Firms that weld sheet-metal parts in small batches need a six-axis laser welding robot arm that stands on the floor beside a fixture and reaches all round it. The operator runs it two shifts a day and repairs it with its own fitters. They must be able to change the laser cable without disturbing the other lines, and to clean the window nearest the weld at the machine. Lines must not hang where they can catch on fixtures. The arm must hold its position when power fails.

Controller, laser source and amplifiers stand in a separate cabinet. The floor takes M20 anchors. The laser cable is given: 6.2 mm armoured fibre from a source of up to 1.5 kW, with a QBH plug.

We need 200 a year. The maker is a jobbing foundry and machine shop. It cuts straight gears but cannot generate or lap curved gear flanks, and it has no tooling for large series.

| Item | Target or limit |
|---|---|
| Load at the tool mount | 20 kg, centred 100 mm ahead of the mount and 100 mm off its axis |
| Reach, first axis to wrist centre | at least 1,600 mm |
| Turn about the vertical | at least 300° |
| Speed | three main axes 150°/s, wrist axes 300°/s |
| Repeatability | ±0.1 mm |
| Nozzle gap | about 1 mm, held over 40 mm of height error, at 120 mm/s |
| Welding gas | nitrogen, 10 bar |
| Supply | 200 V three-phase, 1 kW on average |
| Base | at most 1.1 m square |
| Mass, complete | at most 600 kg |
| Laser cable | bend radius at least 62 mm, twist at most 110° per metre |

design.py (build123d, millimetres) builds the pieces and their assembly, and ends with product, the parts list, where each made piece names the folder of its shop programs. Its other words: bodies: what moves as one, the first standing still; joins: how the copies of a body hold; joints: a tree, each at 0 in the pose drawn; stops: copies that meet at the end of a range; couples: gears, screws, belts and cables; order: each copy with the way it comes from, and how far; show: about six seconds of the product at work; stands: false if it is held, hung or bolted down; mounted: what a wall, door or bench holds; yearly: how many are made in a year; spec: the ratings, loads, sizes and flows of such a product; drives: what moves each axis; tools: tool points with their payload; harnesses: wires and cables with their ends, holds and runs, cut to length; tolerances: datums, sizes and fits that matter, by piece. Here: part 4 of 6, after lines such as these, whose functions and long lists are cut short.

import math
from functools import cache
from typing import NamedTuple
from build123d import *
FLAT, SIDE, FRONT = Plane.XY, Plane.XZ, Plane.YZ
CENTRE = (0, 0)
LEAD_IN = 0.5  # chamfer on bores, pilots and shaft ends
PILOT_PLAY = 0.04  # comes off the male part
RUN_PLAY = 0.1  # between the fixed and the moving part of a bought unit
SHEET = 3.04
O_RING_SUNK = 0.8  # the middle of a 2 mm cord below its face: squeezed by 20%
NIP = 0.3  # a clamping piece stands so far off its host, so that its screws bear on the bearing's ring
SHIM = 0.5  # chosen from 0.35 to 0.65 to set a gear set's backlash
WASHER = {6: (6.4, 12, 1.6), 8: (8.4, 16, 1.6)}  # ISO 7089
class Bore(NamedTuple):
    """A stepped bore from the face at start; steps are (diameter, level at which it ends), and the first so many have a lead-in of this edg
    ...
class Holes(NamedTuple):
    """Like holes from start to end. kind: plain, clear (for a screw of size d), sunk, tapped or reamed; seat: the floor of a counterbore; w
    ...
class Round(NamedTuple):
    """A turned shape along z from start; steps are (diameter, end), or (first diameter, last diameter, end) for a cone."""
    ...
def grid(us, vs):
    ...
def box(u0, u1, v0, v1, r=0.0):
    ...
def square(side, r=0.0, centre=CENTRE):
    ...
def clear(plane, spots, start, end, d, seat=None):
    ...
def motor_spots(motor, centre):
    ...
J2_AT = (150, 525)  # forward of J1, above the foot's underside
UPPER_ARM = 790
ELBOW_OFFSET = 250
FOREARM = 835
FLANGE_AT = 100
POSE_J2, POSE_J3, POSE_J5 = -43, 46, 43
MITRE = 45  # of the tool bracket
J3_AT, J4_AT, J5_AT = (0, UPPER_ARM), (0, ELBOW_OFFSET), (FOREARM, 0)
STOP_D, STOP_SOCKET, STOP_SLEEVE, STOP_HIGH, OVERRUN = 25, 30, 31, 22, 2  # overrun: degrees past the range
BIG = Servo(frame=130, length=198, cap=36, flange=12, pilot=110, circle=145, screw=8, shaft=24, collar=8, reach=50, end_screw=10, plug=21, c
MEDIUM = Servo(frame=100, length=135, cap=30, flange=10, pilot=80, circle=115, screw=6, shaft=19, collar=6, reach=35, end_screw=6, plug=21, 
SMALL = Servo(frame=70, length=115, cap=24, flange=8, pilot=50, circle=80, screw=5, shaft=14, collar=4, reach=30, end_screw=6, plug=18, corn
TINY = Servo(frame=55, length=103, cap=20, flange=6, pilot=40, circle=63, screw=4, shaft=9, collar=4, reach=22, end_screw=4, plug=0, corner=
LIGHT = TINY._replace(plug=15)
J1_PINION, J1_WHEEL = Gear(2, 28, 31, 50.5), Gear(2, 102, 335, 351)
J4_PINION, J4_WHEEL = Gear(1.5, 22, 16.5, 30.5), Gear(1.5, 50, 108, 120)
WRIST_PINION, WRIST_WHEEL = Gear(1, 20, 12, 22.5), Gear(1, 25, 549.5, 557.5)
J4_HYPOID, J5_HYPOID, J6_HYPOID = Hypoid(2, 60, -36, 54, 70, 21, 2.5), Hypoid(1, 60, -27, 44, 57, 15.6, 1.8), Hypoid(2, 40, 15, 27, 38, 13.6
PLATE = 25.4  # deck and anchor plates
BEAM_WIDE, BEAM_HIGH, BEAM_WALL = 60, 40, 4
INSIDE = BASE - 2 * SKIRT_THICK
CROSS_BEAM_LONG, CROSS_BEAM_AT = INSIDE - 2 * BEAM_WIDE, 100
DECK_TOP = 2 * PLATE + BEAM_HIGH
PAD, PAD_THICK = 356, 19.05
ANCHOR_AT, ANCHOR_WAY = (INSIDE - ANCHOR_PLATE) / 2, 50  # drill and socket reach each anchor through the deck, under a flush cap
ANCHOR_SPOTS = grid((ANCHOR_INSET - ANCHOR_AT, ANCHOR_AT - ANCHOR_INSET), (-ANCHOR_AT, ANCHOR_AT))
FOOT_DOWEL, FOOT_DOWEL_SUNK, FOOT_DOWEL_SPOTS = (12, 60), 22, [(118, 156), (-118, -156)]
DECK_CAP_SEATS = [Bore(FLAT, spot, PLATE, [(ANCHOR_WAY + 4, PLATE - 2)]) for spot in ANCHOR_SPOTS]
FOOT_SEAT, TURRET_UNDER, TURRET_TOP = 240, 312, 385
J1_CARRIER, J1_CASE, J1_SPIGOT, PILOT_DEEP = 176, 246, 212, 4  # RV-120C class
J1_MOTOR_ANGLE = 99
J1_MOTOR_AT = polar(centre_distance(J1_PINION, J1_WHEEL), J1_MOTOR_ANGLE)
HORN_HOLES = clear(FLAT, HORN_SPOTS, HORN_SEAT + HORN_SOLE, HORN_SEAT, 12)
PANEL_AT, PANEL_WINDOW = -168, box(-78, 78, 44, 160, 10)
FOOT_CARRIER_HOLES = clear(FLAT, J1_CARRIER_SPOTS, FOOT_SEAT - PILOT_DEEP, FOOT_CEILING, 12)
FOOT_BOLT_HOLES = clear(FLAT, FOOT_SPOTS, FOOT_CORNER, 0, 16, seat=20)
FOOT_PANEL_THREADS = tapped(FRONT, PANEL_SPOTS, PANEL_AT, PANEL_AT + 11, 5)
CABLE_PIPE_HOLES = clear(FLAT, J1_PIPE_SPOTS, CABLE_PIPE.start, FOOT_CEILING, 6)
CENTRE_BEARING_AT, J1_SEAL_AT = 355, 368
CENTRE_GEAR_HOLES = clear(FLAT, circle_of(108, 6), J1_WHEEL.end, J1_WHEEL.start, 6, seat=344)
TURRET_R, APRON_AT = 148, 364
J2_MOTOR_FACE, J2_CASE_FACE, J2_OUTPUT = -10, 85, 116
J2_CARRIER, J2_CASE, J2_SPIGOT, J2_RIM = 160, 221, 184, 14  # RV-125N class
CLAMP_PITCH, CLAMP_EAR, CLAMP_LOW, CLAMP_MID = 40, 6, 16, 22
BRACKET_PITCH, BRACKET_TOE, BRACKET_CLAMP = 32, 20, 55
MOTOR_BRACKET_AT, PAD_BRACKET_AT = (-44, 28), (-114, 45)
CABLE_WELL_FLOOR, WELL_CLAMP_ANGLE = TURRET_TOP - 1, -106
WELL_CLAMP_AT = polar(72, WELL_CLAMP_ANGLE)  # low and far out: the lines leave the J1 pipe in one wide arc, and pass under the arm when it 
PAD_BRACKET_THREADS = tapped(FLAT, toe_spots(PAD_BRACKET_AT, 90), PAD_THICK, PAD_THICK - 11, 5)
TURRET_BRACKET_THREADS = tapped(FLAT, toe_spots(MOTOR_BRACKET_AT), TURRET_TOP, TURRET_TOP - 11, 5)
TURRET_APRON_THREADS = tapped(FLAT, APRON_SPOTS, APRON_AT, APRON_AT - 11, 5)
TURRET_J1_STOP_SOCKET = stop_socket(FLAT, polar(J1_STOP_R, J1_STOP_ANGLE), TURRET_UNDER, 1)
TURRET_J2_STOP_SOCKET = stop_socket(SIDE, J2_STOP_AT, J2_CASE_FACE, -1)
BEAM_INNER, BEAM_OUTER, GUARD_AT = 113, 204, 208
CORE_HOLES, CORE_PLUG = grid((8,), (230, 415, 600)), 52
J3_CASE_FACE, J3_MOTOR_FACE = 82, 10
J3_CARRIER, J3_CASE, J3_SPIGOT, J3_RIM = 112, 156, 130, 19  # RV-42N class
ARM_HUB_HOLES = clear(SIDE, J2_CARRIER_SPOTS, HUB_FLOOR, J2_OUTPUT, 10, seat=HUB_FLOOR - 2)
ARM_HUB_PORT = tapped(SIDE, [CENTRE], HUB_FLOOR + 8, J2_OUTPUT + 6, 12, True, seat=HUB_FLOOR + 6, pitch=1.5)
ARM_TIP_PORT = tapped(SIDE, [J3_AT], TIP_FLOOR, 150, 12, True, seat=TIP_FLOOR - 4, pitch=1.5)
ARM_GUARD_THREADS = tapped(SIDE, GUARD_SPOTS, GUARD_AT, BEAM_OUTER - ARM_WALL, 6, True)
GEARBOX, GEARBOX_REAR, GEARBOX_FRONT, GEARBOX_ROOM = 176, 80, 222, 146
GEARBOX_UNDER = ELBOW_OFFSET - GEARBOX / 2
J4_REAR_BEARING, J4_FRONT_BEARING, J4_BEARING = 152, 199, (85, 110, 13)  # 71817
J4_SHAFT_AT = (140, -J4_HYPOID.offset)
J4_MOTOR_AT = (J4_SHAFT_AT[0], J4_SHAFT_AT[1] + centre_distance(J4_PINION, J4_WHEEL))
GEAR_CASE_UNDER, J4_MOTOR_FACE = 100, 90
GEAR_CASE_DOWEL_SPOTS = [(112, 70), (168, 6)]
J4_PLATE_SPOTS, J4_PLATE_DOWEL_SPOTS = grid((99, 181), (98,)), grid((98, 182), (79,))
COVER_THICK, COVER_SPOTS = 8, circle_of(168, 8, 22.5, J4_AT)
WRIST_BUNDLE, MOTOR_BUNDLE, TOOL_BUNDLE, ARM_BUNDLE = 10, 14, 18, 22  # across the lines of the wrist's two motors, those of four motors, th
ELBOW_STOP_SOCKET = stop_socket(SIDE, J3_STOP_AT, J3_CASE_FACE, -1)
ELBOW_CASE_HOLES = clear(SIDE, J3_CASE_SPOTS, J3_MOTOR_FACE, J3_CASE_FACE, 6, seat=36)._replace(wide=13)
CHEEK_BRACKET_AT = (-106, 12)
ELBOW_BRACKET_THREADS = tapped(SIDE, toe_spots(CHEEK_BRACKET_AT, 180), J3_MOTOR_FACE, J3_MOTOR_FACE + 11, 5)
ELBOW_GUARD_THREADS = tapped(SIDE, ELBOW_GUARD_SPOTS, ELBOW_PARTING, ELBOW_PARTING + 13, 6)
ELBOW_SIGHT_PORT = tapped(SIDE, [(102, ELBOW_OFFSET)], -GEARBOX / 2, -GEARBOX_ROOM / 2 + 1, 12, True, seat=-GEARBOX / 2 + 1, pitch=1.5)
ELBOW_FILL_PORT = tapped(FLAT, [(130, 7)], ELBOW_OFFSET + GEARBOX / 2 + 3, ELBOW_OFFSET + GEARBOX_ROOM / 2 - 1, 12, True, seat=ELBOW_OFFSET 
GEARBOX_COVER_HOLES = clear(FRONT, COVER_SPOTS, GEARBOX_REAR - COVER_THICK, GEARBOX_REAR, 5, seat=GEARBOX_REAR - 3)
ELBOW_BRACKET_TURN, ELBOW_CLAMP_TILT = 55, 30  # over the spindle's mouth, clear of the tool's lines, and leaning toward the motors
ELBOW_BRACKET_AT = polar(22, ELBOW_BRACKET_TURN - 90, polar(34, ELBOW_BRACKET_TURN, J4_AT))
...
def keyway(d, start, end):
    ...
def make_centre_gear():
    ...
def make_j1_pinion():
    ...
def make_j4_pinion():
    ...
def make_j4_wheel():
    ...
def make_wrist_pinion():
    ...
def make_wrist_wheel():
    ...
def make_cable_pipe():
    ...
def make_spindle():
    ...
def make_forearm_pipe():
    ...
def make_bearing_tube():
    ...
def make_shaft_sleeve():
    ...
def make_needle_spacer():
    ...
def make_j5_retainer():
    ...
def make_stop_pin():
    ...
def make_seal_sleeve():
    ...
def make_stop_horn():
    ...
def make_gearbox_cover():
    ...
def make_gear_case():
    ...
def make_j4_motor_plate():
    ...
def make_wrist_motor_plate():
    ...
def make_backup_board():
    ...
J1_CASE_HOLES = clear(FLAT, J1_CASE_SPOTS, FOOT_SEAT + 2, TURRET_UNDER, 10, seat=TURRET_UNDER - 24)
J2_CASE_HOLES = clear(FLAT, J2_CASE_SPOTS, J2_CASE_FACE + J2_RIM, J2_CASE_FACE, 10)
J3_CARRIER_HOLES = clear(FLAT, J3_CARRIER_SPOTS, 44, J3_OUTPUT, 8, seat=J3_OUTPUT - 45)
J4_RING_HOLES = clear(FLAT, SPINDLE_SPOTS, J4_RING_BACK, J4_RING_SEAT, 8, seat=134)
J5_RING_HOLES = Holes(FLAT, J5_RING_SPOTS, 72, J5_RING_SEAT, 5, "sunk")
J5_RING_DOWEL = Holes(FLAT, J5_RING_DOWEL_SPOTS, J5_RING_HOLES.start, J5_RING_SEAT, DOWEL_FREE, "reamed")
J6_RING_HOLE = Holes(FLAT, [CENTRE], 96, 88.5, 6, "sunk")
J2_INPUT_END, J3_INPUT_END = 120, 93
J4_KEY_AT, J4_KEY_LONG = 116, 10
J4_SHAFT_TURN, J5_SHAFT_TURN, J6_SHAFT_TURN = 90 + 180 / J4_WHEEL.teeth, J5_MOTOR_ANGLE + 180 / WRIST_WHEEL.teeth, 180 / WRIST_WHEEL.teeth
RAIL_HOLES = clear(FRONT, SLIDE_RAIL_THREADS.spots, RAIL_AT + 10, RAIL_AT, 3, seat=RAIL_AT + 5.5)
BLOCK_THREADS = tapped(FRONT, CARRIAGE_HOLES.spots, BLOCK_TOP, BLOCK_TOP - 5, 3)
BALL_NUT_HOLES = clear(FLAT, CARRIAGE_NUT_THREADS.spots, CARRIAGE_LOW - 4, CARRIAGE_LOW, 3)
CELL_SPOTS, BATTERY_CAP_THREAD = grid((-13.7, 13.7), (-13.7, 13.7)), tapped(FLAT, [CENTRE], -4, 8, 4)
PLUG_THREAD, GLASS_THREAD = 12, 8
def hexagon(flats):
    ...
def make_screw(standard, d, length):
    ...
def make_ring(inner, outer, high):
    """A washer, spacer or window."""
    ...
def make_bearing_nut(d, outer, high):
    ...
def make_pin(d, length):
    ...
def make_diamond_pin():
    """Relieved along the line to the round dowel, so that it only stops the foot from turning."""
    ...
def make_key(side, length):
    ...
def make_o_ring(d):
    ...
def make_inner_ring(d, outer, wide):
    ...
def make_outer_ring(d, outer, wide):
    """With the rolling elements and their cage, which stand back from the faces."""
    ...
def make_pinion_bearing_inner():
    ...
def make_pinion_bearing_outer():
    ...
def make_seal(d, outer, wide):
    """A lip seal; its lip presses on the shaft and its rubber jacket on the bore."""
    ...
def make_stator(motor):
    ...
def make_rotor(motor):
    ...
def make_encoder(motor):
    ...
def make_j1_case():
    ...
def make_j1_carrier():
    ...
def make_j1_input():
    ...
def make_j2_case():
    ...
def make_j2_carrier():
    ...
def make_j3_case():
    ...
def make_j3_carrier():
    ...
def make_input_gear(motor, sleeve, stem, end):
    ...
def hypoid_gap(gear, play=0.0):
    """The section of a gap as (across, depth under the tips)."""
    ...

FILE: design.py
def cut_ring_teeth(gear, face, way, heading):
    """Curved gaps in a face whose metal lies toward way; heading is the angle at which the pinion points."""
    hand, mesh = math.copysign(1, gear.offset), Vector(-gear.reach, gear.offset, face)
    normal = Vector(math.pi * (gear.tip - gear.deep), hand * gear.lead).normalized()
    curve = -mesh.dot(normal)
    pivot, span = Axis(mesh + normal * curve, (0, 0, 1)), math.degrees(0.95 * (gear.outer - gear.inner) / curve)
    section = Face(Wire.make_polygon([mesh + normal * across + Vector(0, 0, way * depth) for across, depth in hypoid_gap(gear)]))
    gap = Solid.revolve(section.rotate(pivot, -span), 2 * span, pivot)
    add([Rot(0, 0, heading + 360 * k / gear.teeth) * gap for k in range(gear.teeth)], mode=Mode.SUBTRACT)


def cut_pinion_teeth(gear, axis_at, start, end, facing, way):
    """Helical gaps; at the middle of the mesh a tooth points to the ring, which lies at the angle facing and has its metal toward way."""
    hand = way * math.copysign(1, gear.offset)
    section = Face(Wire.make_polygon([(gear.tip / 2 - depth, 0, start + across) for across, depth in hypoid_gap(gear, 0.14 * gear.deep)]))
    turn = Solid.sweep(section, Wire([Edge.make_helix(gear.lead, gear.lead / 2, gear.tip / 2, (0, 0, start), lefthand=hand < 0)]), is_frenet=True)
    phase = facing - hand * 360 * (axis_at - gear.reach - start) / gear.lead
    for k, n in grid(range(gear.starts), range(math.ceil(2 * (end - start) / gear.lead) + 1)):
        add(Pos(0, 0, n * gear.lead / 2) * Rot(0, 0, phase + 180 * n + 360 * (k + 0.5) / gear.starts) * turn, mode=Mode.SUBTRACT)


def make_j4_ring():
    gear, face = J4_HYPOID, J4_SHAFT_AT[0] - J4_HYPOID.stand_off
    with BuildPart() as part:
        spin(FLAT, CENTRE, [(27.5, J4_RING_BACK), (gear.outer, J4_RING_BACK), (gear.outer, face), (gear.inner, face), (gear.inner, face - 4), (47, face - 4), (47, J4_RING_SEAT), (27.5, J4_RING_SEAT)])
        drill(J4_RING_HOLES)
        cut_ring_teeth(gear, face, -1, 90)
    return part.part


def make_j4_hypoid():
    shank = Round(J4_WHEEL.start - 6, [(10, J4_WHEEL.start + 1), (12 - 0.02, J4_LOWER_BEARING + NIP), (PINION_BEARING[0] + 0.01, GEARBOX_UNDER), (J4_HYPOID.tip, 209)])
    with BuildPart() as part:
        turned(shank)
        pad(FRONT, box(-2, 2, J4_KEY_AT - J4_KEY_LONG / 2, J4_KEY_AT + J4_KEY_LONG / 2, 2), 3.5, 6, Mode.SUBTRACT)
        cut_pinion_teeth(J4_HYPOID, ELBOW_OFFSET, 184, shank.end, 180 - J4_SHAFT_TURN, -1)
    return part.part


def make_j5_ring():
    gear, face, web, back = J5_HYPOID, J5_SHAFT_LEVEL - J5_HYPOID.stand_off, J5_RING_HOLES.start, J5_RETAINER.end + 0.6
    with BuildPart() as part:
        spin(FLAT, CENTRE, [(21, CROSS_BEARING_TOP + SHIM), (23.47, CROSS_BEARING_TOP + SHIM), (23.47, J5_RING_SEAT), (37.5, J5_RING_SEAT), (37.5, back), (gear.outer, back), (gear.outer, face),
                            (gear.inner, face), (gear.inner, web), (21, web)])
        drill(J5_RING_HOLES, J5_RING_DOWEL)
        cut_ring_teeth(gear, face, -1, POSE_J5)
    return part.part


def make_j6_ring():
    gear, face, back = J6_HYPOID, SHAFT_LEVEL + J6_HYPOID.stand_off, J6_RING_HOLE.start
    with BuildPart() as part:
        spin(FLAT, CENTRE, [(10, J6_RING_HUB), (17.5, J6_RING_HUB), (17.5, face + 3), (gear.inner, face + 3), (gear.inner, face), (gear.outer, face), (gear.outer, back), (0, back),
                            (0, J6_RING_HOLE.end), (10, J6_RING_HOLE.end)])
        keyway(20, J6_RING_HUB, J6_RING_HOLE.end)
        drill(J6_RING_HOLE)
        cut_ring_teeth(gear, face, 1, POSE_J5)
    return part.part


def make_j5_hypoid():
    shank = DRIVE_SHAFT._replace(outside=[*DRIVE_SHAFT.outside, (NEEDLE_BEARING[0], J5_HYPOID.tip, DRIVE_SHAFT.end + 2), (J5_HYPOID.tip, FOREARM - 34)])
    with BuildPart() as part:
        turned(shank)
        mill(DRIVE_SHAFT_KEYSEAT)
        cut_pinion_teeth(J5_HYPOID, FOREARM, 780, shank.end, -J5_SHAFT_TURN, -1)
    return part.part


def make_j6_hypoid():
    neck = [(NEEDLE_BEARING[0], J6_NECK, DRIVE_SHAFT.end + 5), (J6_NECK, J6_TEETH_FROM - 2), (J6_NECK, J6_HYPOID.tip, J6_TEETH_FROM)]
    shank = DRIVE_SHAFT._replace(outside=[*DRIVE_SHAFT.outside, *neck, (J6_HYPOID.tip, FOREARM - 22)])
    with BuildPart() as part:
        turned(shank)
        mill(DRIVE_SHAFT_KEYSEAT)
        cut_pinion_teeth(J6_HYPOID, FOREARM, J6_TEETH_FROM - 1, shank.end, 180 - J6_SHAFT_TURN, 1)
    return part.part


def make_anchor_cap():
    (d, floor), r = DECK_CAP_SEATS[0].steps[0], ANCHOR_WAY / 2 - 0.5
    with BuildPart() as part:
        spin(FLAT, CENTRE, [(0, 0), (d / 2 + 0.04, 0), (d / 2 + 0.04, floor - PLATE), (r, floor - PLATE), (r, -12), (r - 2, -12), (r - 2, -4), (0, -4)])
        pad(FLAT, box(d / 2 - 1.5, d, -4, 4), 0, -3, Mode.SUBTRACT)  # a blade prises it out here
    return part.part


def make_screw_plug():
    with BuildPart() as part:
        turned(Round(-PLUG_THREAD, [(12, 0), (17, 3)]))
        pad(FLAT, hexagon(6), 3, -2, Mode.SUBTRACT)
    return part.part


def make_sight_glass():
    with BuildPart() as part:
        turned(Round(-GLASS_THREAD, [(12, 0)]))
        pad(FLAT, hexagon(14), 0, 5)
        disc(FLAT, CENTRE, 9, 5, 3.5, mode=Mode.SUBTRACT)
    return part.part


def make_core_plug():
    with BuildPart() as part:
        spin(FLAT, CENTRE, [(0, 5), (CORE_PLUG / 2 - 1.5, 5), (CORE_PLUG / 2 - 1.5, 0), (CORE_PLUG / 2 + 0.04, 0), (CORE_PLUG / 2 + 0.04, 6.5, 1.5), (0, 6.5)])
    return part.part


def make_cable_clamp(d, high):
    """A rubber-lined clamp whose hinged lid latches; the cable runs along x."""
    with BuildPart() as part:
        pad(FLAT, box(-7, 7, -26, 26, 3), 0, CLAMP_EAR)
        pad(FRONT, [(-14.5, 0), (14.5, 0), (14.5, high + 14, 14), (-14.5, high + 14, 14)], -7, 7)
        drill(Holes(FRONT, [(0, high)], -7, 7, d, "plain"), clear(FLAT, grid((0,), (-CLAMP_PITCH / 2, CLAMP_PITCH / 2)), CLAMP_EAR, 0, 5))
    return part.part


def make_panel_socket():
    """The housing stands on the panel's outside, toward -z, with a locking lever at each end."""
    with BuildPart() as part:
        pad(FLAT, box(-46.5, 46.5, -21.5, 21.5, 4), -4, 0)
        pad(FLAT, box(-36.5, 36.5, -21, 21, 4), -28, -4)
        pad(FLAT, box(-31.5, 31.5, -16.5, 16.5, 3), 0, 8)
        pad(FLAT, box(-32.5, 32.5, -17, 17, 3), -28, -16, Mode.SUBTRACT)
        drill(clear(FLAT, grid(*((-pitch / 2, pitch / 2) for pitch in SOCKET_SCREWS)), -4, 0, 4))
        for end, side in grid((-1, 1), (-1, 1)):
            disc(SIDE, (end * 22, -16), 8, side * 21, side * 28.5)
            pad(SIDE, [(end * x, z, 2) for x, z in ((15, -10), (30, -10), (46, -34), (46, -42), (15, -38))], side * 24, side * 27)
        for end in (-1, 1):
            pad(SIDE, box(end * 42, end * 45, -41, -35), -24, 24)
    return part.part


def make_battery_case():
    with BuildPart() as part:
        pad(FLAT, box(-31, 31, -40, 40, 6), -4, 0)
        pad(FLAT, square(BATTERY_CASE, 6), 0, 49)
        drill(Holes(FLAT, CELL_SPOTS, -4, 46, 26.6, "plain"), clear(FLAT, grid((0,), (-35, 35)), -4, 0, 4), BATTERY_CAP_THREAD)
    return part.part


def make_battery_cap():
    with BuildPart() as part:
        drafted(FLAT, square(BATTERY_CASE + 2, 6), -4, -10, edge=2)
        drill(clear(FLAT, [CENTRE], -10, -4, 4))
    return part.part


def make_cell():
    with BuildPart() as part:
        turned(Round(0, [(26.2, 48.5), (7, 50)]))  # IEC R14
    return part.part


def make_grommet():
    with BuildPart() as part:
        turned(Round(-2, [(GROMMET_HOLE + 4, 0), (GROMMET_HOLE, PANEL_THICK), (GROMMET_HOLE + 2, PANEL_THICK + 2)], [(GROMMET_HOLE - 7, PANEL_THICK + 2)]))
    return part.part


def make_coax_gland():
    with BuildPart() as part:
        turned(Round(-GLAND_THREAD, [(SENSOR_GLAND_THREAD.d, GLAND_HIGH)], edge=0.3))
        pad(FLAT, hexagon(8), 0, 2.5)
        pad(FLAT, hexagon(8), 3.5, GLAND_HIGH - 1)
        bore(Bore(FLAT, CENTRE, -GLAND_THREAD, [(3.2, 0), (COAX, GLAND_HIGH)], True, sharp=(0, 1)))
    return part.part


def make_tie_mount():
    """A saddle for a cable tie; the cable runs along y."""
    with BuildPart() as part:
        pad(FLAT, box(-4.5, 4.5, -4.5, 12, 1), 0, 2)
        pad(FLAT, box(-4.5, 4.5, 4, 12, 1), 2, 5.5)
        pad(FRONT, box(5.5, 10.5, 2, 4), -5, 5, Mode.SUBTRACT)
        drill(clear(FLAT, [CENTRE], 2, 0, 3))
    return part.part


def make_rail():
    with BuildPart() as part:
        pad(FLAT, rail_section(0), SLIDE_FLOOR + 4, BRIDGE_LOW - 4)
        drill(RAIL_HOLES)
    return part.part


def rail_section(play):
    side = [(RAIL_AT, 7.5 + play), (RAIL_AT + 6, 7.5 + play), (RAIL_AT + 7.5, 6 + play), (RAIL_AT + 9, 7.5 + play), (RAIL_AT + 10 + play, 7.5 + play)]
    return side + [(x, -y) for x, y in side[::-1]]


def make_rail_block():
    with BuildPart() as part:
        pad(FLAT, box(RAIL_AT + 4, BLOCK_TOP, -16, 16), CARRIAGE_MID - BLOCK_LONG / 2, CARRIAGE_MID + BLOCK_LONG / 2)
        pad(FLAT, rail_section(RUN_PLAY / 2), SLIDE_FLOOR, BRIDGE_LOW, Mode.SUBTRACT)
        drill(BLOCK_THREADS)
    return part.part


def make_ball_screw():
    with BuildPart() as part:
        turned(Round(SLIDE_FLOOR - 1, [(8, BRIDGE_TOP - 16), (10, SCREW_BEARING_TOP - 12), (6, BRIDGE_TOP + 8), (5, 94)], edge=0.3))
    return part.part


def make_ball_nut():
    with BuildPart() as part:
        pad(FLAT, box(SCREW_AT[0] - 8, SCREW_AT[0] + 8, -13.5, 13.5, 7), CARRIAGE_LOW - 4, CARRIAGE_LOW)
        disc(FLAT, SCREW_AT, 14 - PILOT_PLAY, CARRIAGE_LOW, CARRIAGE_LOW + 18)
        drill(Holes(FLAT, [SCREW_AT], CARRIAGE_LOW - 4, CARRIAGE_TOP, 8 + RUN_PLAY, "plain"), BALL_NUT_HOLES)
    return part.part


def make_coupling():
    with BuildPart() as part:
        turned(Round(82, [(20, 93), (17, 101), (20, 112)], [(5, 97), (TINY.shaft - 0.02, 112)]))
        keyway(TINY.shaft, 97, 112)
    return part.part


def make_limit_switch():
    with BuildPart() as part:
        disc(FLAT, CENTRE, 5, -SWITCH_TIP, -SWITCH_END)
        disc(FLAT, CENTRE, 8, 9 - SWITCH_END, -SWITCH_END)
        pad(FLAT, hexagon(8), -SLIDE_HALF, -SLIDE_HALF - 2.5)
    return part.part


def make_lens(sag):
    with BuildPart() as part:
        with BuildSketch(Plane.XZ):
            with BuildLine():
                Polyline((0, LENS_EDGE + sag), (0, 0), (OPTIC / 2, 0), (OPTIC / 2, LENS_EDGE), (OPTIC / 2 - 2.2, LENS_EDGE))
                TangentArc((0, LENS_EDGE + sag), (OPTIC / 2 - 2.2, LENS_EDGE), tangent=(1, 0))
            make_face()
        revolve()
    return part.part


def make_ceramic_ring():
    with BuildPart() as part:
        turned(Round(NOZZLE_SEAT, [(11, 14, CONE.start), (10, CONE.start + 6)], [(7, NOZZLE_SEAT + 7), (6, CONE.start + 6)], 0.3))
    return part.part


def make_fibre_receiver():
    """QBH: the plug's two pins go down the slots and turn by a quarter under the lock ring."""
    low = FIBRE_RECEIVER.end - 8.55
    with BuildPart() as part:
        turned(FIBRE_RECEIVER)
        pad(FLAT, box(-10.5, 10.5, -1.55, 1.55), low, FIBRE_RECEIVER.end, Mode.SUBTRACT)
        for side in (1, -1):
            pad(FLAT, [(side * x, side * y, r) for x, y, r in ((-1.55, -1.55, 0), (10.5, -1.55, 0), (10.5, 10.5, 10.4), (-1.55, 10.5, 0))], low, low + 3.1, Mode.SUBTRACT)
    return part.part


def make_fibre_plug():
    with BuildPart() as part:
        turned(Round(FIBRE_RECEIVER.inside[0][1], [(QBH, FIBRE_RECEIVER.end + 0.5), (QBH_BODY, QBH_TAIL)]))
        disc(SIDE, (0, FIBRE_RECEIVER.end - 7), 3, -10, 10)
    return part.part


def make_gas_elbow():
    with BuildPart() as part:
        disc(SIDE, (0, GAS_AT), 5, 5 - HEAD_HALF, -HEAD_HALF)
        disc(SIDE, (0, GAS_AT), 9, -HEAD_HALF, -54)
        disc(FLAT, (0, 49), 9.5, GAS_AT - 5, GAS_AT + 14)
        disc(SIDE, (0, GAS_AT), 2.5, 5 - HEAD_HALF, -49, mode=Mode.SUBTRACT)
        disc(FLAT, (0, 49), 4, GAS_AT - 2, GAS_AT + 14, mode=Mode.SUBTRACT)
    return part.part




def on(frame, plane, centre=CENTRE, level=0.0, turn=0.0, flip=False):
    """A place whose z is the plane's normal, or the opposite."""
    return frame * plane.location * Pos(*centre, level) * Rot(0, 0, turn) * Rot(180 * flip, 0, 0)


ON_FLOOR = Location()
ON_FOOT = Pos(0, 0, DECK_TOP + PAD_THICK)  # the turret's frame too, with J1 at 0
ON_ARM = ON_FOOT * Pos(J2_AT[0], 0, J2_AT[1]) * Rot(0, POSE_J2, 0)
ON_ELBOW = ON_ARM * Pos(0, 0, UPPER_ARM) * Rot(0, POSE_J3, 0)
ON_FOREARM = ON_ELBOW * Pos(0, 0, ELBOW_OFFSET)
ON_WRIST = ON_FOREARM * Pos(FOREARM, 0, 0) * Rot(0, POSE_J5, 0)
ON_TOOL = ON_WRIST * Pos(FLANGE_AT, 0, 0) * Rot(0, -MITRE, 0)
ALONG_J2, ALONG_J3, ALONG_J4 = on(ON_FOOT, SIDE, J2_AT), on(ON_ELBOW, SIDE), on(ON_FOREARM, FRONT)
ALONG_J5, ALONG_HUB, ALONG_J6 = on(ON_FOREARM, SIDE, J5_AT), on(ON_WRIST, SIDE), on(ON_WRIST, FRONT)
ALONG_SCREW, ALONG_BEAM = on(ON_TOOL, FLAT, SCREW_AT), on(ON_TOOL, FLAT, BEAM_AT)
ON_LID = on(ON_FOREARM, LID, level=GASKET_SET)
ON_PANEL = on(ON_FOOT, FRONT, level=PANEL_AT - PANEL_THICK)
ON_TONGUE = on(ON_FOOT, SIDE, level=-TONGUE_AT, turn=180, flip=True)
ON_GUARD = on(ON_ARM, SIDE, level=GUARD_AT)

ON_BACKUP = on(ON_TONGUE, FLAT, BACKUP_AT, SHEET + BOARD_LIFT)
ON_TUBE = ON_TOOL * Pos(TUBE_AT, 0, -TUBE_AT)
ON_TIE_MOUNT = on(ON_TOOL, SIDE, TIE_MOUNT_AT, -SLIDE_HALF, flip=True)
ON_STAY = on(ON_TOOL, FRONT, level=HEAD_BACK - STAY.thick)
ON_SENSOR = on(ON_TOOL, SIDE, SENSOR_AT, -HEAD_HALF - BOARD_LIFT, 90, True)
ON_GLAND = on(ON_TOOL, FLAT, SENSOR_GLAND_THREAD.spots[0], SENSOR_GLAND_THREAD.start, flip=True)

J1_MOTOR = on(ON_FOOT, FLAT, J1_MOTOR_AT, TURRET_TOP, 180, True)
J2_MOTOR = on(ON_FOOT, SIDE, J2_AT, J2_MOTOR_FACE, -90)
J3_MOTOR = on(ON_ELBOW, SIDE, CENTRE, J3_MOTOR_FACE, 90)
J4_MOTOR = on(ON_ELBOW, FLAT, J4_MOTOR_AT, J4_MOTOR_FACE, -90)
J5_MOTOR = on(ON_FOREARM, FRONT, J5_MOTOR_AT, FOREARM_FRONT)
J6_MOTOR = on(ON_FOREARM, FRONT, J6_MOTOR_AT, FOREARM_FRONT)
SLIDE_MOTOR = on(ON_TOOL, FLAT, SCREW_AT, SLIDE_TOP, 90, True)

# Each pinion points a tooth at its wheel, and the wheel turns a gap to it.
J1_ROTOR = on(ON_FOOT, FLAT, J1_MOTOR_AT, TURRET_TOP, J1_MOTOR_ANGLE + 180, True)
J1_INPUT = on(ON_FOOT, FLAT, turn=J1_MOTOR_ANGLE + 180 / J1_WHEEL.teeth)
J4_ROTOR = on(ON_ELBOW, FLAT, J4_MOTOR_AT, J4_MOTOR_FACE, -90)
J4_SHAFT = on(ON_ELBOW, FLAT, J4_SHAFT_AT, turn=J4_SHAFT_TURN)
J5_ROTOR, J6_ROTOR = J5_MOTOR * Rot(0, 0, J5_MOTOR_ANGLE + 180), J6_MOTOR * Rot(0, 0, 180)
J5_SHAFT = on(ON_FOREARM, FRONT, J5_SHAFT_AT, turn=J5_SHAFT_TURN)
J6_SHAFT = on(ON_FOREARM, FRONT, J6_SHAFT_AT, turn=J6_SHAFT_TURN)

BRACKETS = [on(ON_FOOT, FLAT, MOTOR_BRACKET_AT, TURRET_TOP), on(ON_ELBOW, FRONT, ELBOW_BRACKET_AT, GEARBOX_REAR - COVER_THICK, ELBOW_BRACKET_TURN + 180, True),
            on(ON_FOOT, FLAT, PAD_BRACKET_AT, turn=90), on(ON_ELBOW, SIDE, CHEEK_BRACKET_AT, J3_MOTOR_FACE, 180, True)]
MOTOR_CLAMPS = [*(on(ON_TONGUE, FLAT, spot, 0, 90, True) for spot in FOOT_CLAMPS), on(BRACKETS[0], FRONT, (0, BRACKET_CLAMP), turn=90),
                on(ON_GUARD, FRONT, (EAR_AT[1], -SHEET - EAR_CLAMP_AT), EAR_AT[0] - BEND, EAR_CLAMP_TURN - 90, True), on(BRACKETS[3], FRONT, (0, BRACKET_CLAMP), turn=90)]
WELL_CLAMP, ELBOW_CLAMP = on(ON_FOOT, FLAT, WELL_CLAMP_AT, CABLE_WELL_FLOOR, WELL_CLAMP_ANGLE), on(BRACKETS[1], FRONT, (0, BRACKET_CLAMP), turn=ELBOW_CLAMP_TILT - 90)
GUARD_CLAMPS = [on(ON_GUARD, FLAT, (SLEEVE_AT, LOWER_CLAMP_AT), SHEET, 90 + LOWER_CLAMP_TURN), on(ON_GUARD, FLAT, (SLEEVE_AT, UPPER_CLAMP_AT), SHEET, 90)]
TOOL_CLAMP = on(BRACKETS[2], FRONT, (0, BRACKET_CLAMP), turn=180)
HEAD_CLAMP = on(ON_STAY, FLAT, STAY_CLAMP_AT, STAY.thick, STAY_LEAN - 90)
STOP_PLACES = [on(frame, socket.plane, socket.centre, socket.start, flip=socket.steps[0][1] > socket.start)
               for frame, socket in ((ON_FOOT, TURRET_J1_STOP_SOCKET), (ON_FOOT, TURRET_J2_STOP_SOCKET), (ON_ELBOW, ELBOW_STOP_SOCKET))]


def up(level):
    return Pos(0, 0, level)


def heads(frame, holes, far=False):
    """The places of screws whose heads bear at the start of these holes, or at their far end."""
    level = holes.end if far else holes.start if holes.seat is None else holes.seat
    return [on(frame, holes.plane, spot, level, flip=(holes.end > holes.start) != far) for spot in holes.spots]


def over(frame, threads, grip):
    """The places of screws that clamp something grip thick to these threads."""
    inward = threads.end > threads.start
    return [on(frame, threads.plane, spot, threads.start + (-grip if inward else grip), flip=inward) for spot in threads.spots]


def on_washers(places, d):
    return [place * up(WASHER[d][2]) for place in places]


def set_screws(frame, length, *threads):
    """The places of set screws whose points bear at the end of these threads."""
    return [place for thread in threads for place in over(frame, thread, length - abs(thread.end - thread.start))]


def motor_screws(place, motor):
    return [on(place, FLAT, spot, -motor.flange, flip=True) for spot in motor_spots(motor, CENTRE)]


def clamp_screws(*clamps):
    return [place * Pos(0, side * CLAMP_PITCH / 2, CLAMP_EAR) for place in clamps for side in (-1, 1)]


def clamp_nuts(*clamps):
    return [on(place, FLAT, level=-CLAMP_EAR - SHEET, flip=True) for place in clamp_screws(*clamps)]


def lying_in(frame, ring):
    return on(frame, ring.plane, ring.centre, ring.face + ring.way * O_RING_SUNK)


# Cap screws are of class 12.9, countersunk ones of 10.9. Thread lock also seals the threads that open into a gear room.
CAP, SUNK, SET, POINTED = "ISO4762", "ISO10642", "ISO4026", "ISO4027"
J3_CASE_SEATS, GEAR_CASE_SEATS, WRIST_BOLT_SEATS = heads(ON_ELBOW, ELBOW_CASE_HOLES), heads(ON_ELBOW, J4_PLATE_HOLES)[:4], heads(ON_FOREARM, LIMB_BOLT_HOLES, far=True)
SCREWS = {  # name: body, standard, thread, length, places
    "Foot bolt": ("base", CAP, 16, 65, heads(ON_FOOT, FOOT_BOLT_HOLES)),
    "J1 carrier screw": ("base", CAP, 12, 45, heads(ON_FOOT, FOOT_CARRIER_HOLES, far=True)),
    "Stop horn screw": ("base", CAP, 12, 40, heads(ON_FOOT, HORN_HOLES)),
    "Pipe screw": ("base", CAP, 6, 16, heads(ON_FOOT, CABLE_PIPE_HOLES)),
    "Panel screw": ("base", CAP, 5, 12, over(ON_FOOT, FOOT_PANEL_THREADS, PANEL_THICK)),
    "Socket screw": ("base", CAP, 4, 8, over(ON_PANEL, PANEL_THREADS, 4)),
    "Earth stud": ("base", CAP, 5, 16, [on(ON_PANEL, FLAT, EARTH_AT, PANEL_THICK)]),
    "Clamp carrier screw": ("base", CAP, 5, 16, [on(ON_PANEL, FLAT, spot, flip=True) for spot in TONGUE_SCREW_SPOTS]),
    "Battery cap screw": ("base", CAP, 4, 16, over(ON_PANEL * Pos(*BATTERY_AT), BATTERY_CAP_THREAD, 6)),
    "Backup board screw": ("base", CAP, 3, 8, [ON_BACKUP * Pos(u, v, BOARD_THICK) for u, v in BACKUP_BOARD_SPOTS]),
    "Foot clamp screw": ("base", CAP, 5, 16, clamp_screws(*MOTOR_CLAMPS[:2])),
    "Pad bracket screw": ("base", CAP, 5, 12, over(up(DECK_TOP), PAD_BRACKET_THREADS, SHEET)),
    "Tool clamp screw": ("base", CAP, 5, 16, clamp_screws(TOOL_CLAMP)),
    "Centre gear screw, thread lock": ("J1 input", CAP, 6, 20, heads(J1_INPUT, CENTRE_GEAR_HOLES)),
    "J1 pinion screw, thread lock": ("J1 rotor", CAP, 10, 25, [J1_ROTOR * up(J1_PINION.end + 4)]),
    "J1 case screw": ("turret", CAP, 10, 40, heads(ON_FOOT, J1_CASE_HOLES)),
    "J1 motor screw": ("turret", CAP, 8, 25, motor_screws(J1_MOTOR, BIG)),
    "J2 case screw": ("turret", CAP, 10, 30, heads(ALONG_J2, J2_CASE_HOLES)),
    "J2 motor screw": ("turret", CAP, 8, 25, motor_screws(J2_MOTOR, BIG)),
    "Apron screw": ("turret", CAP, 5, 12, over(ON_FOOT, TURRET_APRON_THREADS, APRON.thick)),
    "Turret bracket screw, thread lock": ("turret", CAP, 5, 12, over(ON_FOOT, TURRET_BRACKET_THREADS, SHEET)),
    "Turret clamp screw": ("turret", CAP, 5, 16, clamp_screws(WELL_CLAMP, MOTOR_CLAMPS[2])),
    "J2 input screw, thread lock": ("J2 rotor", CAP, 10, 90, [J2_MOTOR * up(J2_INPUT_END)]),
    "Shoulder bolt": ("upper arm", CAP, 10, 40, heads(ON_ARM, ARM_HUB_HOLES)),
    "J3 carrier screw": ("upper arm", CAP, 8, 60, heads(on(ON_ARM, SIDE, J3_AT), J3_CARRIER_HOLES)),
    "Harness guard screw": ("upper arm", CAP, 6, 12, over(ON_ARM, ARM_GUARD_THREADS, SHEET)),
    "Arm clamp screw": ("upper arm", CAP, 5, 16, clamp_screws(*GUARD_CLAMPS, MOTOR_CLAMPS[3])),
    "J3 input screw, thread lock": ("J3 rotor", CAP, 6, 70, [J3_MOTOR * up(J3_INPUT_END)]),
    "J3 case screw": ("elbow", CAP, 6, 60, on_washers(J3_CASE_SEATS, 6)),
    "J3 motor screw": ("elbow", CAP, 6, 20, motor_screws(J3_MOTOR, MEDIUM)),
    "Gearbox cover screw": ("elbow", CAP, 5, 12, heads(ON_ELBOW, GEARBOX_COVER_HOLES)),
    "Gear case screw, thread lock": ("elbow", CAP, 6, 90, on_washers(GEAR_CASE_SEATS, 6)),
    "J4 plate screw": ("elbow", CAP, 6, 20, heads(ON_ELBOW, J4_PLATE_HOLES)[4:]),
    "J4 motor screw, thread lock": ("elbow", CAP, 5, 16, motor_screws(J4_MOTOR, SMALL)),
    "Elbow guard screw": ("elbow", CAP, 6, 12, over(ON_ELBOW, ELBOW_GUARD_THREADS, GUARD_SHEET)),
    "Elbow bracket screw, thread lock": ("elbow", CAP, 5, 10, over(ON_ELBOW, GEARBOX_COVER_THREADS, SHEET)),
    "Cheek bracket screw": ("elbow", CAP, 5, 12, over(ON_ELBOW, ELBOW_BRACKET_THREADS, SHEET)),
    "Elbow clamp screw": ("elbow", CAP, 5, 16, clamp_screws(ELBOW_CLAMP, MOTOR_CLAMPS[4])),
    "J4 pinion screw, thread lock": ("J4 rotor", CAP, 6, 12, [J4_ROTOR * up(J4_PINION.end + 1.6)]),
    "Spindle screw, thread lock": ("forearm", CAP, 8, 110, heads(ALONG_J4, J4_RING_HOLES)),
    "Wrist bolt": ("forearm", CAP, 8, 100, on_washers(WRIST_BOLT_SEATS, 8)),
    "Wrist plate screw": ("forearm", CAP, 5, 16, heads(ON_FOREARM, WRIST_PLATE_HOLES[1])),
    "Wrist motor screw, thread lock": ("forearm", CAP, 4, 12, motor_screws(J5_MOTOR, TINY) + motor_screws(J6_MOTOR, TINY)),
    "Keeper screw, thread lock": ("forearm", CAP, 5, 16, over(ON_FOREARM, LIMB_KEEPER_THREADS, KEEPER.thick + NIP)),
    "Motor cover screw": ("forearm", CAP, 4, 30, heads(ON_FOREARM, MOTOR_COVER_HOLES)),
    "Motor cover rear screw": ("forearm", CAP, 4, 25, heads(ON_FOREARM, MOTOR_COVER_REAR_HOLES)),
    "J5 retainer screw, thread lock": ("forearm", SUNK, 3, 10, heads(ALONG_J5, J5_RETAINER_HOLES)),
    "Wrist cover screw": ("forearm", CAP, 4, 10, heads(ON_LID, LID_HOLES)),
    "J5 pinion screw, thread lock": ("J5 rotor", CAP, 4, 10, [J5_ROTOR * up(WRIST_PINION.end + 1)]),
    "J6 pinion screw, thread lock": ("J6 rotor", CAP, 4, 10, [J6_ROTOR * up(WRIST_PINION.end + 1)]),
    "J5 ring screw, thread lock": ("wrist", SUNK, 5, 16, heads(ALONG_HUB, J5_RING_HOLES)),
    "J6 retainer screw": ("wrist", CAP, 3, 12, heads(ALONG_J6, J6_RETAINER_HOLES)),
    "J6 ring screw, thread lock": ("cross shaft", SUNK, 6, 20, heads(ALONG_HUB, J6_RING_HOLE)),
    "Bevel ring screw, thread lock": ("flange", CAP, 4, 50, heads(ALONG_J6, FLANGE_HOLES)),
    "Tool screw": ("flange", CAP, 6, 16, heads(ALONG_J6, ADAPTER_HOLES)),
    "Slide screw": ("flange", CAP, 5, 16, heads(ON_TOOL, SLIDE_HOLES, far=True)),
    "Rail screw": ("flange", CAP, 3, 12, heads(ON_TOOL, RAIL_HOLES)),
    "Slide keeper screw": ("flange", CAP, 4, 10, over(ON_TOOL, SLIDE_KEEPER_THREADS, SCREW_BEARING_TOP + SCREW_KEEPER.thick - BRIDGE_TOP)),
    "Slide motor screw": ("flange", CAP, 4, 12, motor_screws(SLIDE_MOTOR, LIGHT)),
    "Tie mount screw": ("flange", CAP, 3, 8, over(ON_TOOL, SLIDE_TIE_THREAD, 2)),
    "Carriage screw": ("head", CAP, 3, 30, heads(ON_TOOL, CARRIAGE_HOLES)),
    "Ball nut screw": ("head", CAP, 3, 10, heads(ON_TOOL, BALL_NUT_HOLES)),
    "Head screw": ("head", CAP, 4, 45, heads(ON_TOOL, HEAD_HOLES)),
    "Drawer screw": ("head", POINTED, 4, 10, set_screws(ON_TOOL, 10, HEAD_DRAWER_THREADS)),
    "Focus lock screw": ("head", SET, 5, 10, set_screws(ON_TOOL, 10, HEAD_LOCK_THREAD)),
    "Centring screw": ("head", SET, 3, 6, set_screws(ON_TOOL, 6, *HEAD_CENTRING_THREADS)),
    "Stay screw": ("head", CAP, 4, 16, over(ON_TOOL, HEAD_STAY_THREADS, STAY.thick)),
    "Head clamp screw": ("head", CAP, 5, 14, clamp_screws(HEAD_CLAMP)),
    "Sensor board screw": ("head", CAP, 3, 10, [ON_SENSOR * Pos(u, v, BOARD_THICK) for u, v in SENSOR_BOARD_SPOTS]),
    "Sensor cover screw": ("head", CAP, 3, 20, heads(ON_TOOL, SENSOR_COVER_HOLES)),
}


def screws(name):
    _, standard, d, length, places = SCREWS[name]
    return [place * make_screw(standard, d, length) for place in places]


if __name__ == "__main__":
    assembly = Compound(children=[
        *[Rot(0, 0, turn) * on(ON_FLOOR, SIDE, level=INSIDE / 2) * make_long_skirt() for turn in (0, 180)],  # Long skirt
        *[Rot(0, 0, turn) * on(ON_FLOOR, FRONT, level=INSIDE / 2) * make_short_skirt() for turn in (0, 180)],  # Short skirt
        *[Pos(a * ANCHOR_AT, b * ANCHOR_AT) * Rot(0, 0, 90 - 90 * a) * make_anchor_plate() for a, b in grid((1, -1), (-1, 1))],  # Anchor plate
        *[Pos(side * (INSIDE - BEAM_WIDE) / 2, 0, PLATE + BEAM_HIGH / 2) * Rot(0, 0, 90) * make_side_beam() for side in (1, -1)],  # Side beam
        *[Pos(0, side * CROSS_BEAM_AT, PLATE + BEAM_HIGH / 2) * make_cross_beam() for side in (-1, 1)],  # Cross beam
        up(DECK_TOP - PLATE) * make_deck(),  # Deck-1
        up(DECK_TOP) * make_pad(),  # Pad-1
        *[Pos(x, y, DECK_TOP) * make_anchor_cap() for x, y in ANCHOR_SPOTS],  # Anchor cap
        Pos(*FOOT_DOWEL_SPOTS[0], DECK_TOP - FOOT_DOWEL_SUNK) * make_pin(*FOOT_DOWEL),  # Foot dowel-1
        Pos(*FOOT_DOWEL_SPOTS[1], DECK_TOP - FOOT_DOWEL_SUNK) * make_diamond_pin(),  # Diamond pin-1
        ON_FOOT * make_foot(),  # Foot-1
        ON_FOOT * make_stop_horn(),  # Stop horn-1
        ON_FOOT * make_cable_pipe(),  # Cable pipe-1
        ON_PANEL * make_connector_panel(),  # Connector panel-1
        ON_TONGUE * make_clamp_carrier(),  # Clamp carrier-1
        *[ON_PANEL * Pos(*spot) * make_panel_socket() for spot in SOCKET_SPOTS],  # Panel socket
        ON_PANEL * Pos(*BATTERY_AT) * make_battery_case(),  # Battery case-1
        ON_PANEL * Pos(*BATTERY_AT) * make_battery_cap(),  # Battery cap-1
        *[ON_PANEL * Pos(*BATTERY_AT) * Pos(u, v, 21) * Rot(180 * (u * v > 0), 0, 0) * up(-25) * make_cell() for u, v in CELL_SPOTS],  # Cell
        ON_PANEL * Pos(*GROMMET_AT) * make_grommet(),  # Grommet-1
        ON_BACKUP * make_backup_board(),  # Backup board-1
        *[ON_BACKUP * Pos(u, v, -BOARD_LIFT) * make_ring(3.2, 6, BOARD_LIFT) for u, v in BACKUP_BOARD_SPOTS],  # Board spacer
        *[place * make_cable_clamp(MOTOR_BUNDLE, CLAMP_MID) for place in MOTOR_CLAMPS],  # Motor cable clamp
        ON_FOOT * make_j1_carrier(),  # J1 reducer carrier-1
        ON_FOOT * make_j1_case(),  # J1 reducer case-1
        J1_INPUT * make_j1_input(),  # J1 reducer input-1
        ON_FOOT * up(TURRET_UNDER - O_RING_SUNK) * make_o_ring(J1_SPIGOT + 1),  # J1 case O-ring-1
        J1_INPUT * make_centre_gear(),  # Centre gear-1
        ON_FOOT * up(CENTRE_BEARING_AT) * make_inner_ring(80, 100, 10),  # Centre bearing inner-1
        ON_FOOT * up(CENTRE_BEARING_AT) * make_outer_ring(80, 100, 10),  # Centre bearing outer-1
        ON_FOOT * up(J1_SEAL_AT) * make_seal(70, 85, 8),  # Pipe seal-1
        ON_FOOT * make_turret(),  # Turret-1
        J1_MOTOR * make_stator(BIG),  # J1 stator-1
        J1_ROTOR * make_rotor(BIG),  # J1 rotor-1
        J1_MOTOR * make_encoder(BIG),  # J1 encoder-1
        J1_MOTOR * up(-O_RING_SUNK) * make_o_ring(BIG.pilot + 5),  # J1 motor O-ring-1
        J1_ROTOR * make_j1_pinion(),  # J1 pinion-1
        J1_ROTOR * up(J1_PINION.end) * make_ring(10.5, 32, 4),  # Washer M10-1
        *[place * make_stop_pin() for place in STOP_PLACES],  # Stop pin
        *[place * make_ring(STOP_D, STOP_SLEEVE, STOP_HIGH) for place in STOP_PLACES],  # Stop sleeve
        on(ON_FOOT, FLAT, level=APRON_AT + APRON.thick, flip=True) * make_apron(),  # Apron-1
        *[place * make_cable_bracket() for place in BRACKETS],  # Cable bracket
        WELL_CLAMP * make_cable_clamp(ARM_BUNDLE, CLAMP_MID),  # Turret cable clamp-1
        ELBOW_CLAMP * make_cable_clamp(WRIST_BUNDLE, CLAMP_LOW),  # Elbow cable clamp-1
        ALONG_J2 * make_j2_case(),  # J2 reducer case-1
        on(ON_ARM, SIDE) * make_j2_carrier(),  # J2 reducer carrier-1
        J2_MOTOR * make_input_gear(BIG, 40, 28, J2_INPUT_END),  # J2 input gear-1
        ALONG_J2 * up(J2_CASE_FACE + O_RING_SUNK) * make_o_ring(J2_SPIGOT + 2),  # J2 case O-ring-1
        J2_MOTOR * make_stator(BIG),  # J2 stator-1
        J2_MOTOR * make_rotor(BIG),  # J2 rotor-1
        J2_MOTOR * make_encoder(BIG),  # J2 encoder-1
        J2_MOTOR * up(-O_RING_SUNK) * make_o_ring(BIG.pilot + 5),  # J2 motor O-ring-1
        ON_ARM * make_upper_arm(),  # Upper arm-1
        *[on(ON_ARM, SIDE, spot, BEAM_INNER + LEAD_IN) * make_core_plug() for spot in CORE_HOLES],  # Core plug
        *[heads(ON_ARM, thread)[0] * make_screw_plug() for thread in (ARM_HUB_PORT, ARM_TIP_PORT)],  # Screw plug
        ON_GUARD * make_harness_guard(),  # Harness guard-1
        GUARD_CLAMPS[0] * make_cable_clamp(ARM_BUNDLE, CLAMP_LOW),  # Shoulder cable clamp-1

        GUARD_CLAMPS[1] * make_cable_clamp(TOOL_BUNDLE, CLAMP_LOW),  # Arm cable clamp-1
        on(ON_ARM, SIDE, J3_AT) * make_j3_carrier(),  # J3 reducer carrier-1
        ALONG_J3 * make_j3_case(),  # J3 reducer case-1
        J3_MOTOR * make_input_gear(MEDIUM, 32, 20, J3_INPUT_END),  # J3 input gear-1
        ALONG_J3 * up(J3_CASE_FACE + O_RING_SUNK) * make_o_ring(J3_SPIGOT + 2),  # J3 case O-ring-1
        ON_ELBOW * make_elbow_housing(),  # Elbow housing-1
        J3_MOTOR * make_stator(MEDIUM),  # J3 stator-1
        J3_MOTOR * make_rotor(MEDIUM),  # J3 rotor-1
        J3_MOTOR * make_encoder(MEDIUM),  # J3 encoder-1
        J3_MOTOR * up(-O_RING_SUNK) * make_o_ring(MEDIUM.pilot + 5),  # J3 motor O-ring-1
        *[place * make_ring(*WASHER[6]) for place in J3_CASE_SEATS + GEAR_CASE_SEATS],  # Hard washer M6
        heads(ON_ELBOW, ELBOW_FILL_PORT)[0] * make_screw_plug(),  # Screw plug-3
        heads(ON_ELBOW, ELBOW_SIGHT_PORT)[0] * make_sight_glass(),  # Sight glass-1
        *[ALONG_J4 * up(x) * make_inner_ring(*J4_BEARING) for x in (J4_REAR_BEARING - J4_EASE, J4_FRONT_BEARING)],  # J4 bearing inner
        *[ALONG_J4 * up(x) * make_outer_ring(*J4_BEARING) for x in (J4_REAR_BEARING, J4_FRONT_BEARING)],  # J4 bearing outer
        ALONG_J4 * up(J4_FRONT_BEARING + 14) * make_seal(95, 115, 8),  # J4 front seal-1
        ALONG_J4 * up(GEARBOX_REAR - COVER_THICK) * make_seal(55, 68, 7),  # J4 rear seal-1
        ALONG_J4 * make_spindle(),  # Spindle-1
        ALONG_J4 * make_j4_ring(),  # J4 hypoid ring-1
        ALONG_J4 * up(J4_RING_SEAT) * make_ring(85.2, 93, SHIM - J4_EASE),  # J4 shim-1
        J4_SHAFT * make_j4_hypoid(),  # J4 hypoid pinion-1
        *[J4_SHAFT * up(z) * make_pinion_bearing_inner() for z in (J4_LOWER_BEARING, J4_UPPER_BEARING)],  # Pinion bearing inner
        *[J4_SHAFT * up(z) * make_pinion_bearing_outer() for z in (J4_LOWER_BEARING, J4_UPPER_BEARING)],  # Pinion bearing outer
        J4_SHAFT * make_j4_wheel(),  # J4 wheel-1
        J4_SHAFT * up(J4_WHEEL.start - BEARING_NUT[2]) * make_bearing_nut(*BEARING_NUT),  # Bearing nut-1
        J4_SHAFT * Pos(3.5, 0, J4_KEY_AT) * make_key(4, J4_KEY_LONG),  # J4 key-1
        ON_ELBOW * make_gear_case(),  # Gear case-1
        ON_ELBOW * make_j4_motor_plate(),  # J4 motor plate-1
        J4_MOTOR * make_stator(SMALL),  # J4 stator-1
        J4_ROTOR * make_rotor(SMALL),  # J4 rotor-1
        J4_MOTOR * make_encoder(SMALL),  # J4 encoder-1
        J4_MOTOR * up(-O_RING_SUNK) * make_o_ring(SMALL.pilot + 5),  # J4 motor O-ring-1
        J4_ROTOR * make_j4_pinion(),  # J4 pinion-1
        J4_ROTOR * up(J4_PINION.end) * make_ring(6.4, 18, 1.6),  # Washer M6-1
        ON_ELBOW * make_gearbox_cover(),  # Gearbox cover-1
        on(ON_ELBOW, FRONT, level=GUARD_FRONT, turn=90, flip=True) * make_elbow_guard(),  # Elbow guard-1
        TOOL_CLAMP * make_cable_clamp(TOOL_BUNDLE, CLAMP_MID),  # Tool cable clamp-1
        ON_FOREARM * make_forearm(),  # Forearm-1
        ON_FOREARM * make_motor_cover(),  # Motor cover-1
        ON_FOREARM * make_wrist_motor_plate(),  # Wrist motor plate-1
        ON_FOREARM * make_wrist_arm(),  # Wrist arm-1
        ON_LID * make_wrist_cover(),  # Wrist cover-1
        heads(ON_LID, LID_PORT)[0] * make_sight_glass(),  # Sight glass-2
        ALONG_J4 * make_forearm_pipe(),  # Forearm pipe-1
        *[on(ON_ELBOW, FLAT, spot, GEARBOX_UNDER - 6) * make_pin(5, 12) for spot in GEAR_CASE_DOWEL_SPOTS],  # Short dowel
        *[on(ON_ELBOW, FLAT, spot, GEAR_CASE_UNDER - 6) * make_pin(5, 12) for spot in J4_PLATE_DOWEL_SPOTS],  # Short dowel
        *[on(ON_FOREARM, FRONT, spot, FOREARM_FRONT - 8) * make_pin(5, 24) for spot in WRIST_DOWEL_SPOTS],  # Long dowel
        J5_MOTOR * make_stator(TINY),  # J5 stator-1
        J5_ROTOR * make_rotor(TINY),  # J5 rotor-1
        J5_MOTOR * make_encoder(TINY),  # J5 encoder-1
        J5_MOTOR * up(-O_RING_SUNK) * make_o_ring(TINY.pilot + 5),  # J5 motor O-ring-1
        J5_ROTOR * make_wrist_pinion(),  # Wrist pinion-1
        J5_ROTOR * up(WRIST_PINION.end) * make_ring(4.3, 12, 1),  # Washer M4-1
        J5_SHAFT * make_shaft_sleeve(),  # Shaft sleeve-1
        J5_SHAFT * make_bearing_tube(),  # Bearing tube-1
        J5_SHAFT * make_needle_spacer(),  # Needle spacer-1
        J5_SHAFT * up(TAIL_BEARING_AT) * make_inner_ring(*TAIL_BEARING),  # Tail bearing inner-1
        J5_SHAFT * up(TAIL_BEARING_AT) * make_outer_ring(*TAIL_BEARING),  # Tail bearing outer-1
        J5_SHAFT * make_wrist_wheel(),  # Wrist wheel-1
        J5_SHAFT * up(WRIST_WHEEL.start - BEARING_NUT[2]) * make_bearing_nut(*BEARING_NUT),  # Bearing nut-2
        J5_SHAFT * Pos(DRIVE_SHAFT_KEYSEAT.floor, 0, DRIVE_KEY_AT) * make_key(3, DRIVE_KEY_LONG),  # Wheel key-1
        *[J5_SHAFT * up(x) * make_inner_ring(*SHAFT_BEARING) for x in (SHAFT_BEARING_AT, SHAFT_BEARING_AT + SHAFT_BEARING[2])],  # Shaft bearing inner
        *[J5_SHAFT * up(x) * make_outer_ring(*SHAFT_BEARING) for x in (SHAFT_BEARING_AT, SHAFT_BEARING_AT + SHAFT_BEARING[2])],  # Shaft bearing outer
        J5_SHAFT * up(SHAFT_FRONT_BEARING) * make_ring(NEEDLE_BEARING[0] + PILOT_PLAY, *NEEDLE_BEARING[1:]),  # Needle bearing-1
        J5_SHAFT * make_j5_hypoid(),  # J5 hypoid pinion-1
        J6_MOTOR * make_stator(TINY),  # J6 stator-1
        J6_ROTOR * make_rotor(TINY),  # J6 rotor-1
        J6_MOTOR * make_encoder(TINY),  # J6 encoder-1
        J6_MOTOR * up(-O_RING_SUNK) * make_o_ring(TINY.pilot + 5),  # J6 motor O-ring-1
        J6_ROTOR * make_wrist_pinion(),  # Wrist pinion-2
        J6_ROTOR * up(WRIST_PINION.end) * make_ring(4.3, 12, 1),  # Washer M4-2
        J6_SHAFT * make_shaft_sleeve(),  # Shaft sleeve-2
        J6_SHAFT * make_bearing_tube(),  # Bearing tube-2
        J6_SHAFT * make_needle_spacer(),  # Needle spacer-2
        J6_SHAFT * up(TAIL_BEARING_AT) * make_inner_ring(*TAIL_BEARING),  # Tail bearing inner-2
        J6_SHAFT * up(TAIL_BEARING_AT) * make_outer_ring(*TAIL_BEARING),  # Tail bearing outer-2
        J6_SHAFT * make_wrist_wheel(),  # Wrist wheel-2
        J6_SHAFT * up(WRIST_WHEEL.start - BEARING_NUT[2]) * make_bearing_nut(*BEARING_NUT),  # Bearing nut-3
        J6_SHAFT * Pos(DRIVE_SHAFT_KEYSEAT.floor, 0, DRIVE_KEY_AT) * make_key(3, DRIVE_KEY_LONG),  # Wheel key-2
        *[J6_SHAFT * up(x) * make_inner_ring(*SHAFT_BEARING) for x in (SHAFT_BEARING_AT, SHAFT_BEARING_AT + SHAFT_BEARING[2])],  # Shaft bearing inner
        *[J6_SHAFT * up(x) * make_outer_ring(*SHAFT_BEARING) for x in (SHAFT_BEARING_AT, SHAFT_BEARING_AT + SHAFT_BEARING[2])],  # Shaft bearing outer
        J6_SHAFT * up(SHAFT_FRONT_BEARING) * make_ring(NEEDLE_BEARING[0] + PILOT_PLAY, *NEEDLE_BEARING[1:]),  # Needle bearing-2
        J6_SHAFT * make_j6_hypoid(),  # J6 hypoid pinion-1
        ALONG_J4 * up(KEEPER_AT - KEEPER.thick) * make_keeper_plate(),  # Keeper plate-1
        *[place * make_ring(*WASHER[8]) for place in WRIST_BOLT_SEATS],  # Hard washer M8
        ALONG_J5 * up(J5_BEARING_AT) * make_inner_ring(*CROSS_ROLLER),  # Wrist bearing inner-1
        ALONG_J5 * up(J5_BEARING_AT) * make_outer_ring(*CROSS_ROLLER),  # Wrist bearing outer-1
        ALONG_J5 * up(LIMB_INNER) * make_seal(74, 82, 3.5),  # Wrist seal-1
        ALONG_J5 * make_j5_retainer(),  # J5 retainer-1
        ON_WRIST * make_wrist_housing(),  # Wrist housing-1
        ALONG_HUB * make_seal_sleeve(),  # Seal sleeve-1
        ALONG_HUB * up(WRIST_FLOOR) * make_j5_shim(),  # J5 shim-1
        ALONG_J6 * up(BEVEL_RING_SEAT) * make_ring(70.2, 75, SHIM),  # Wrist shim-1
        ALONG_HUB * up(CROSS_BEARING_TOP) * make_ring(42, 46.8, SHIM),  # Cross bearing shim-1
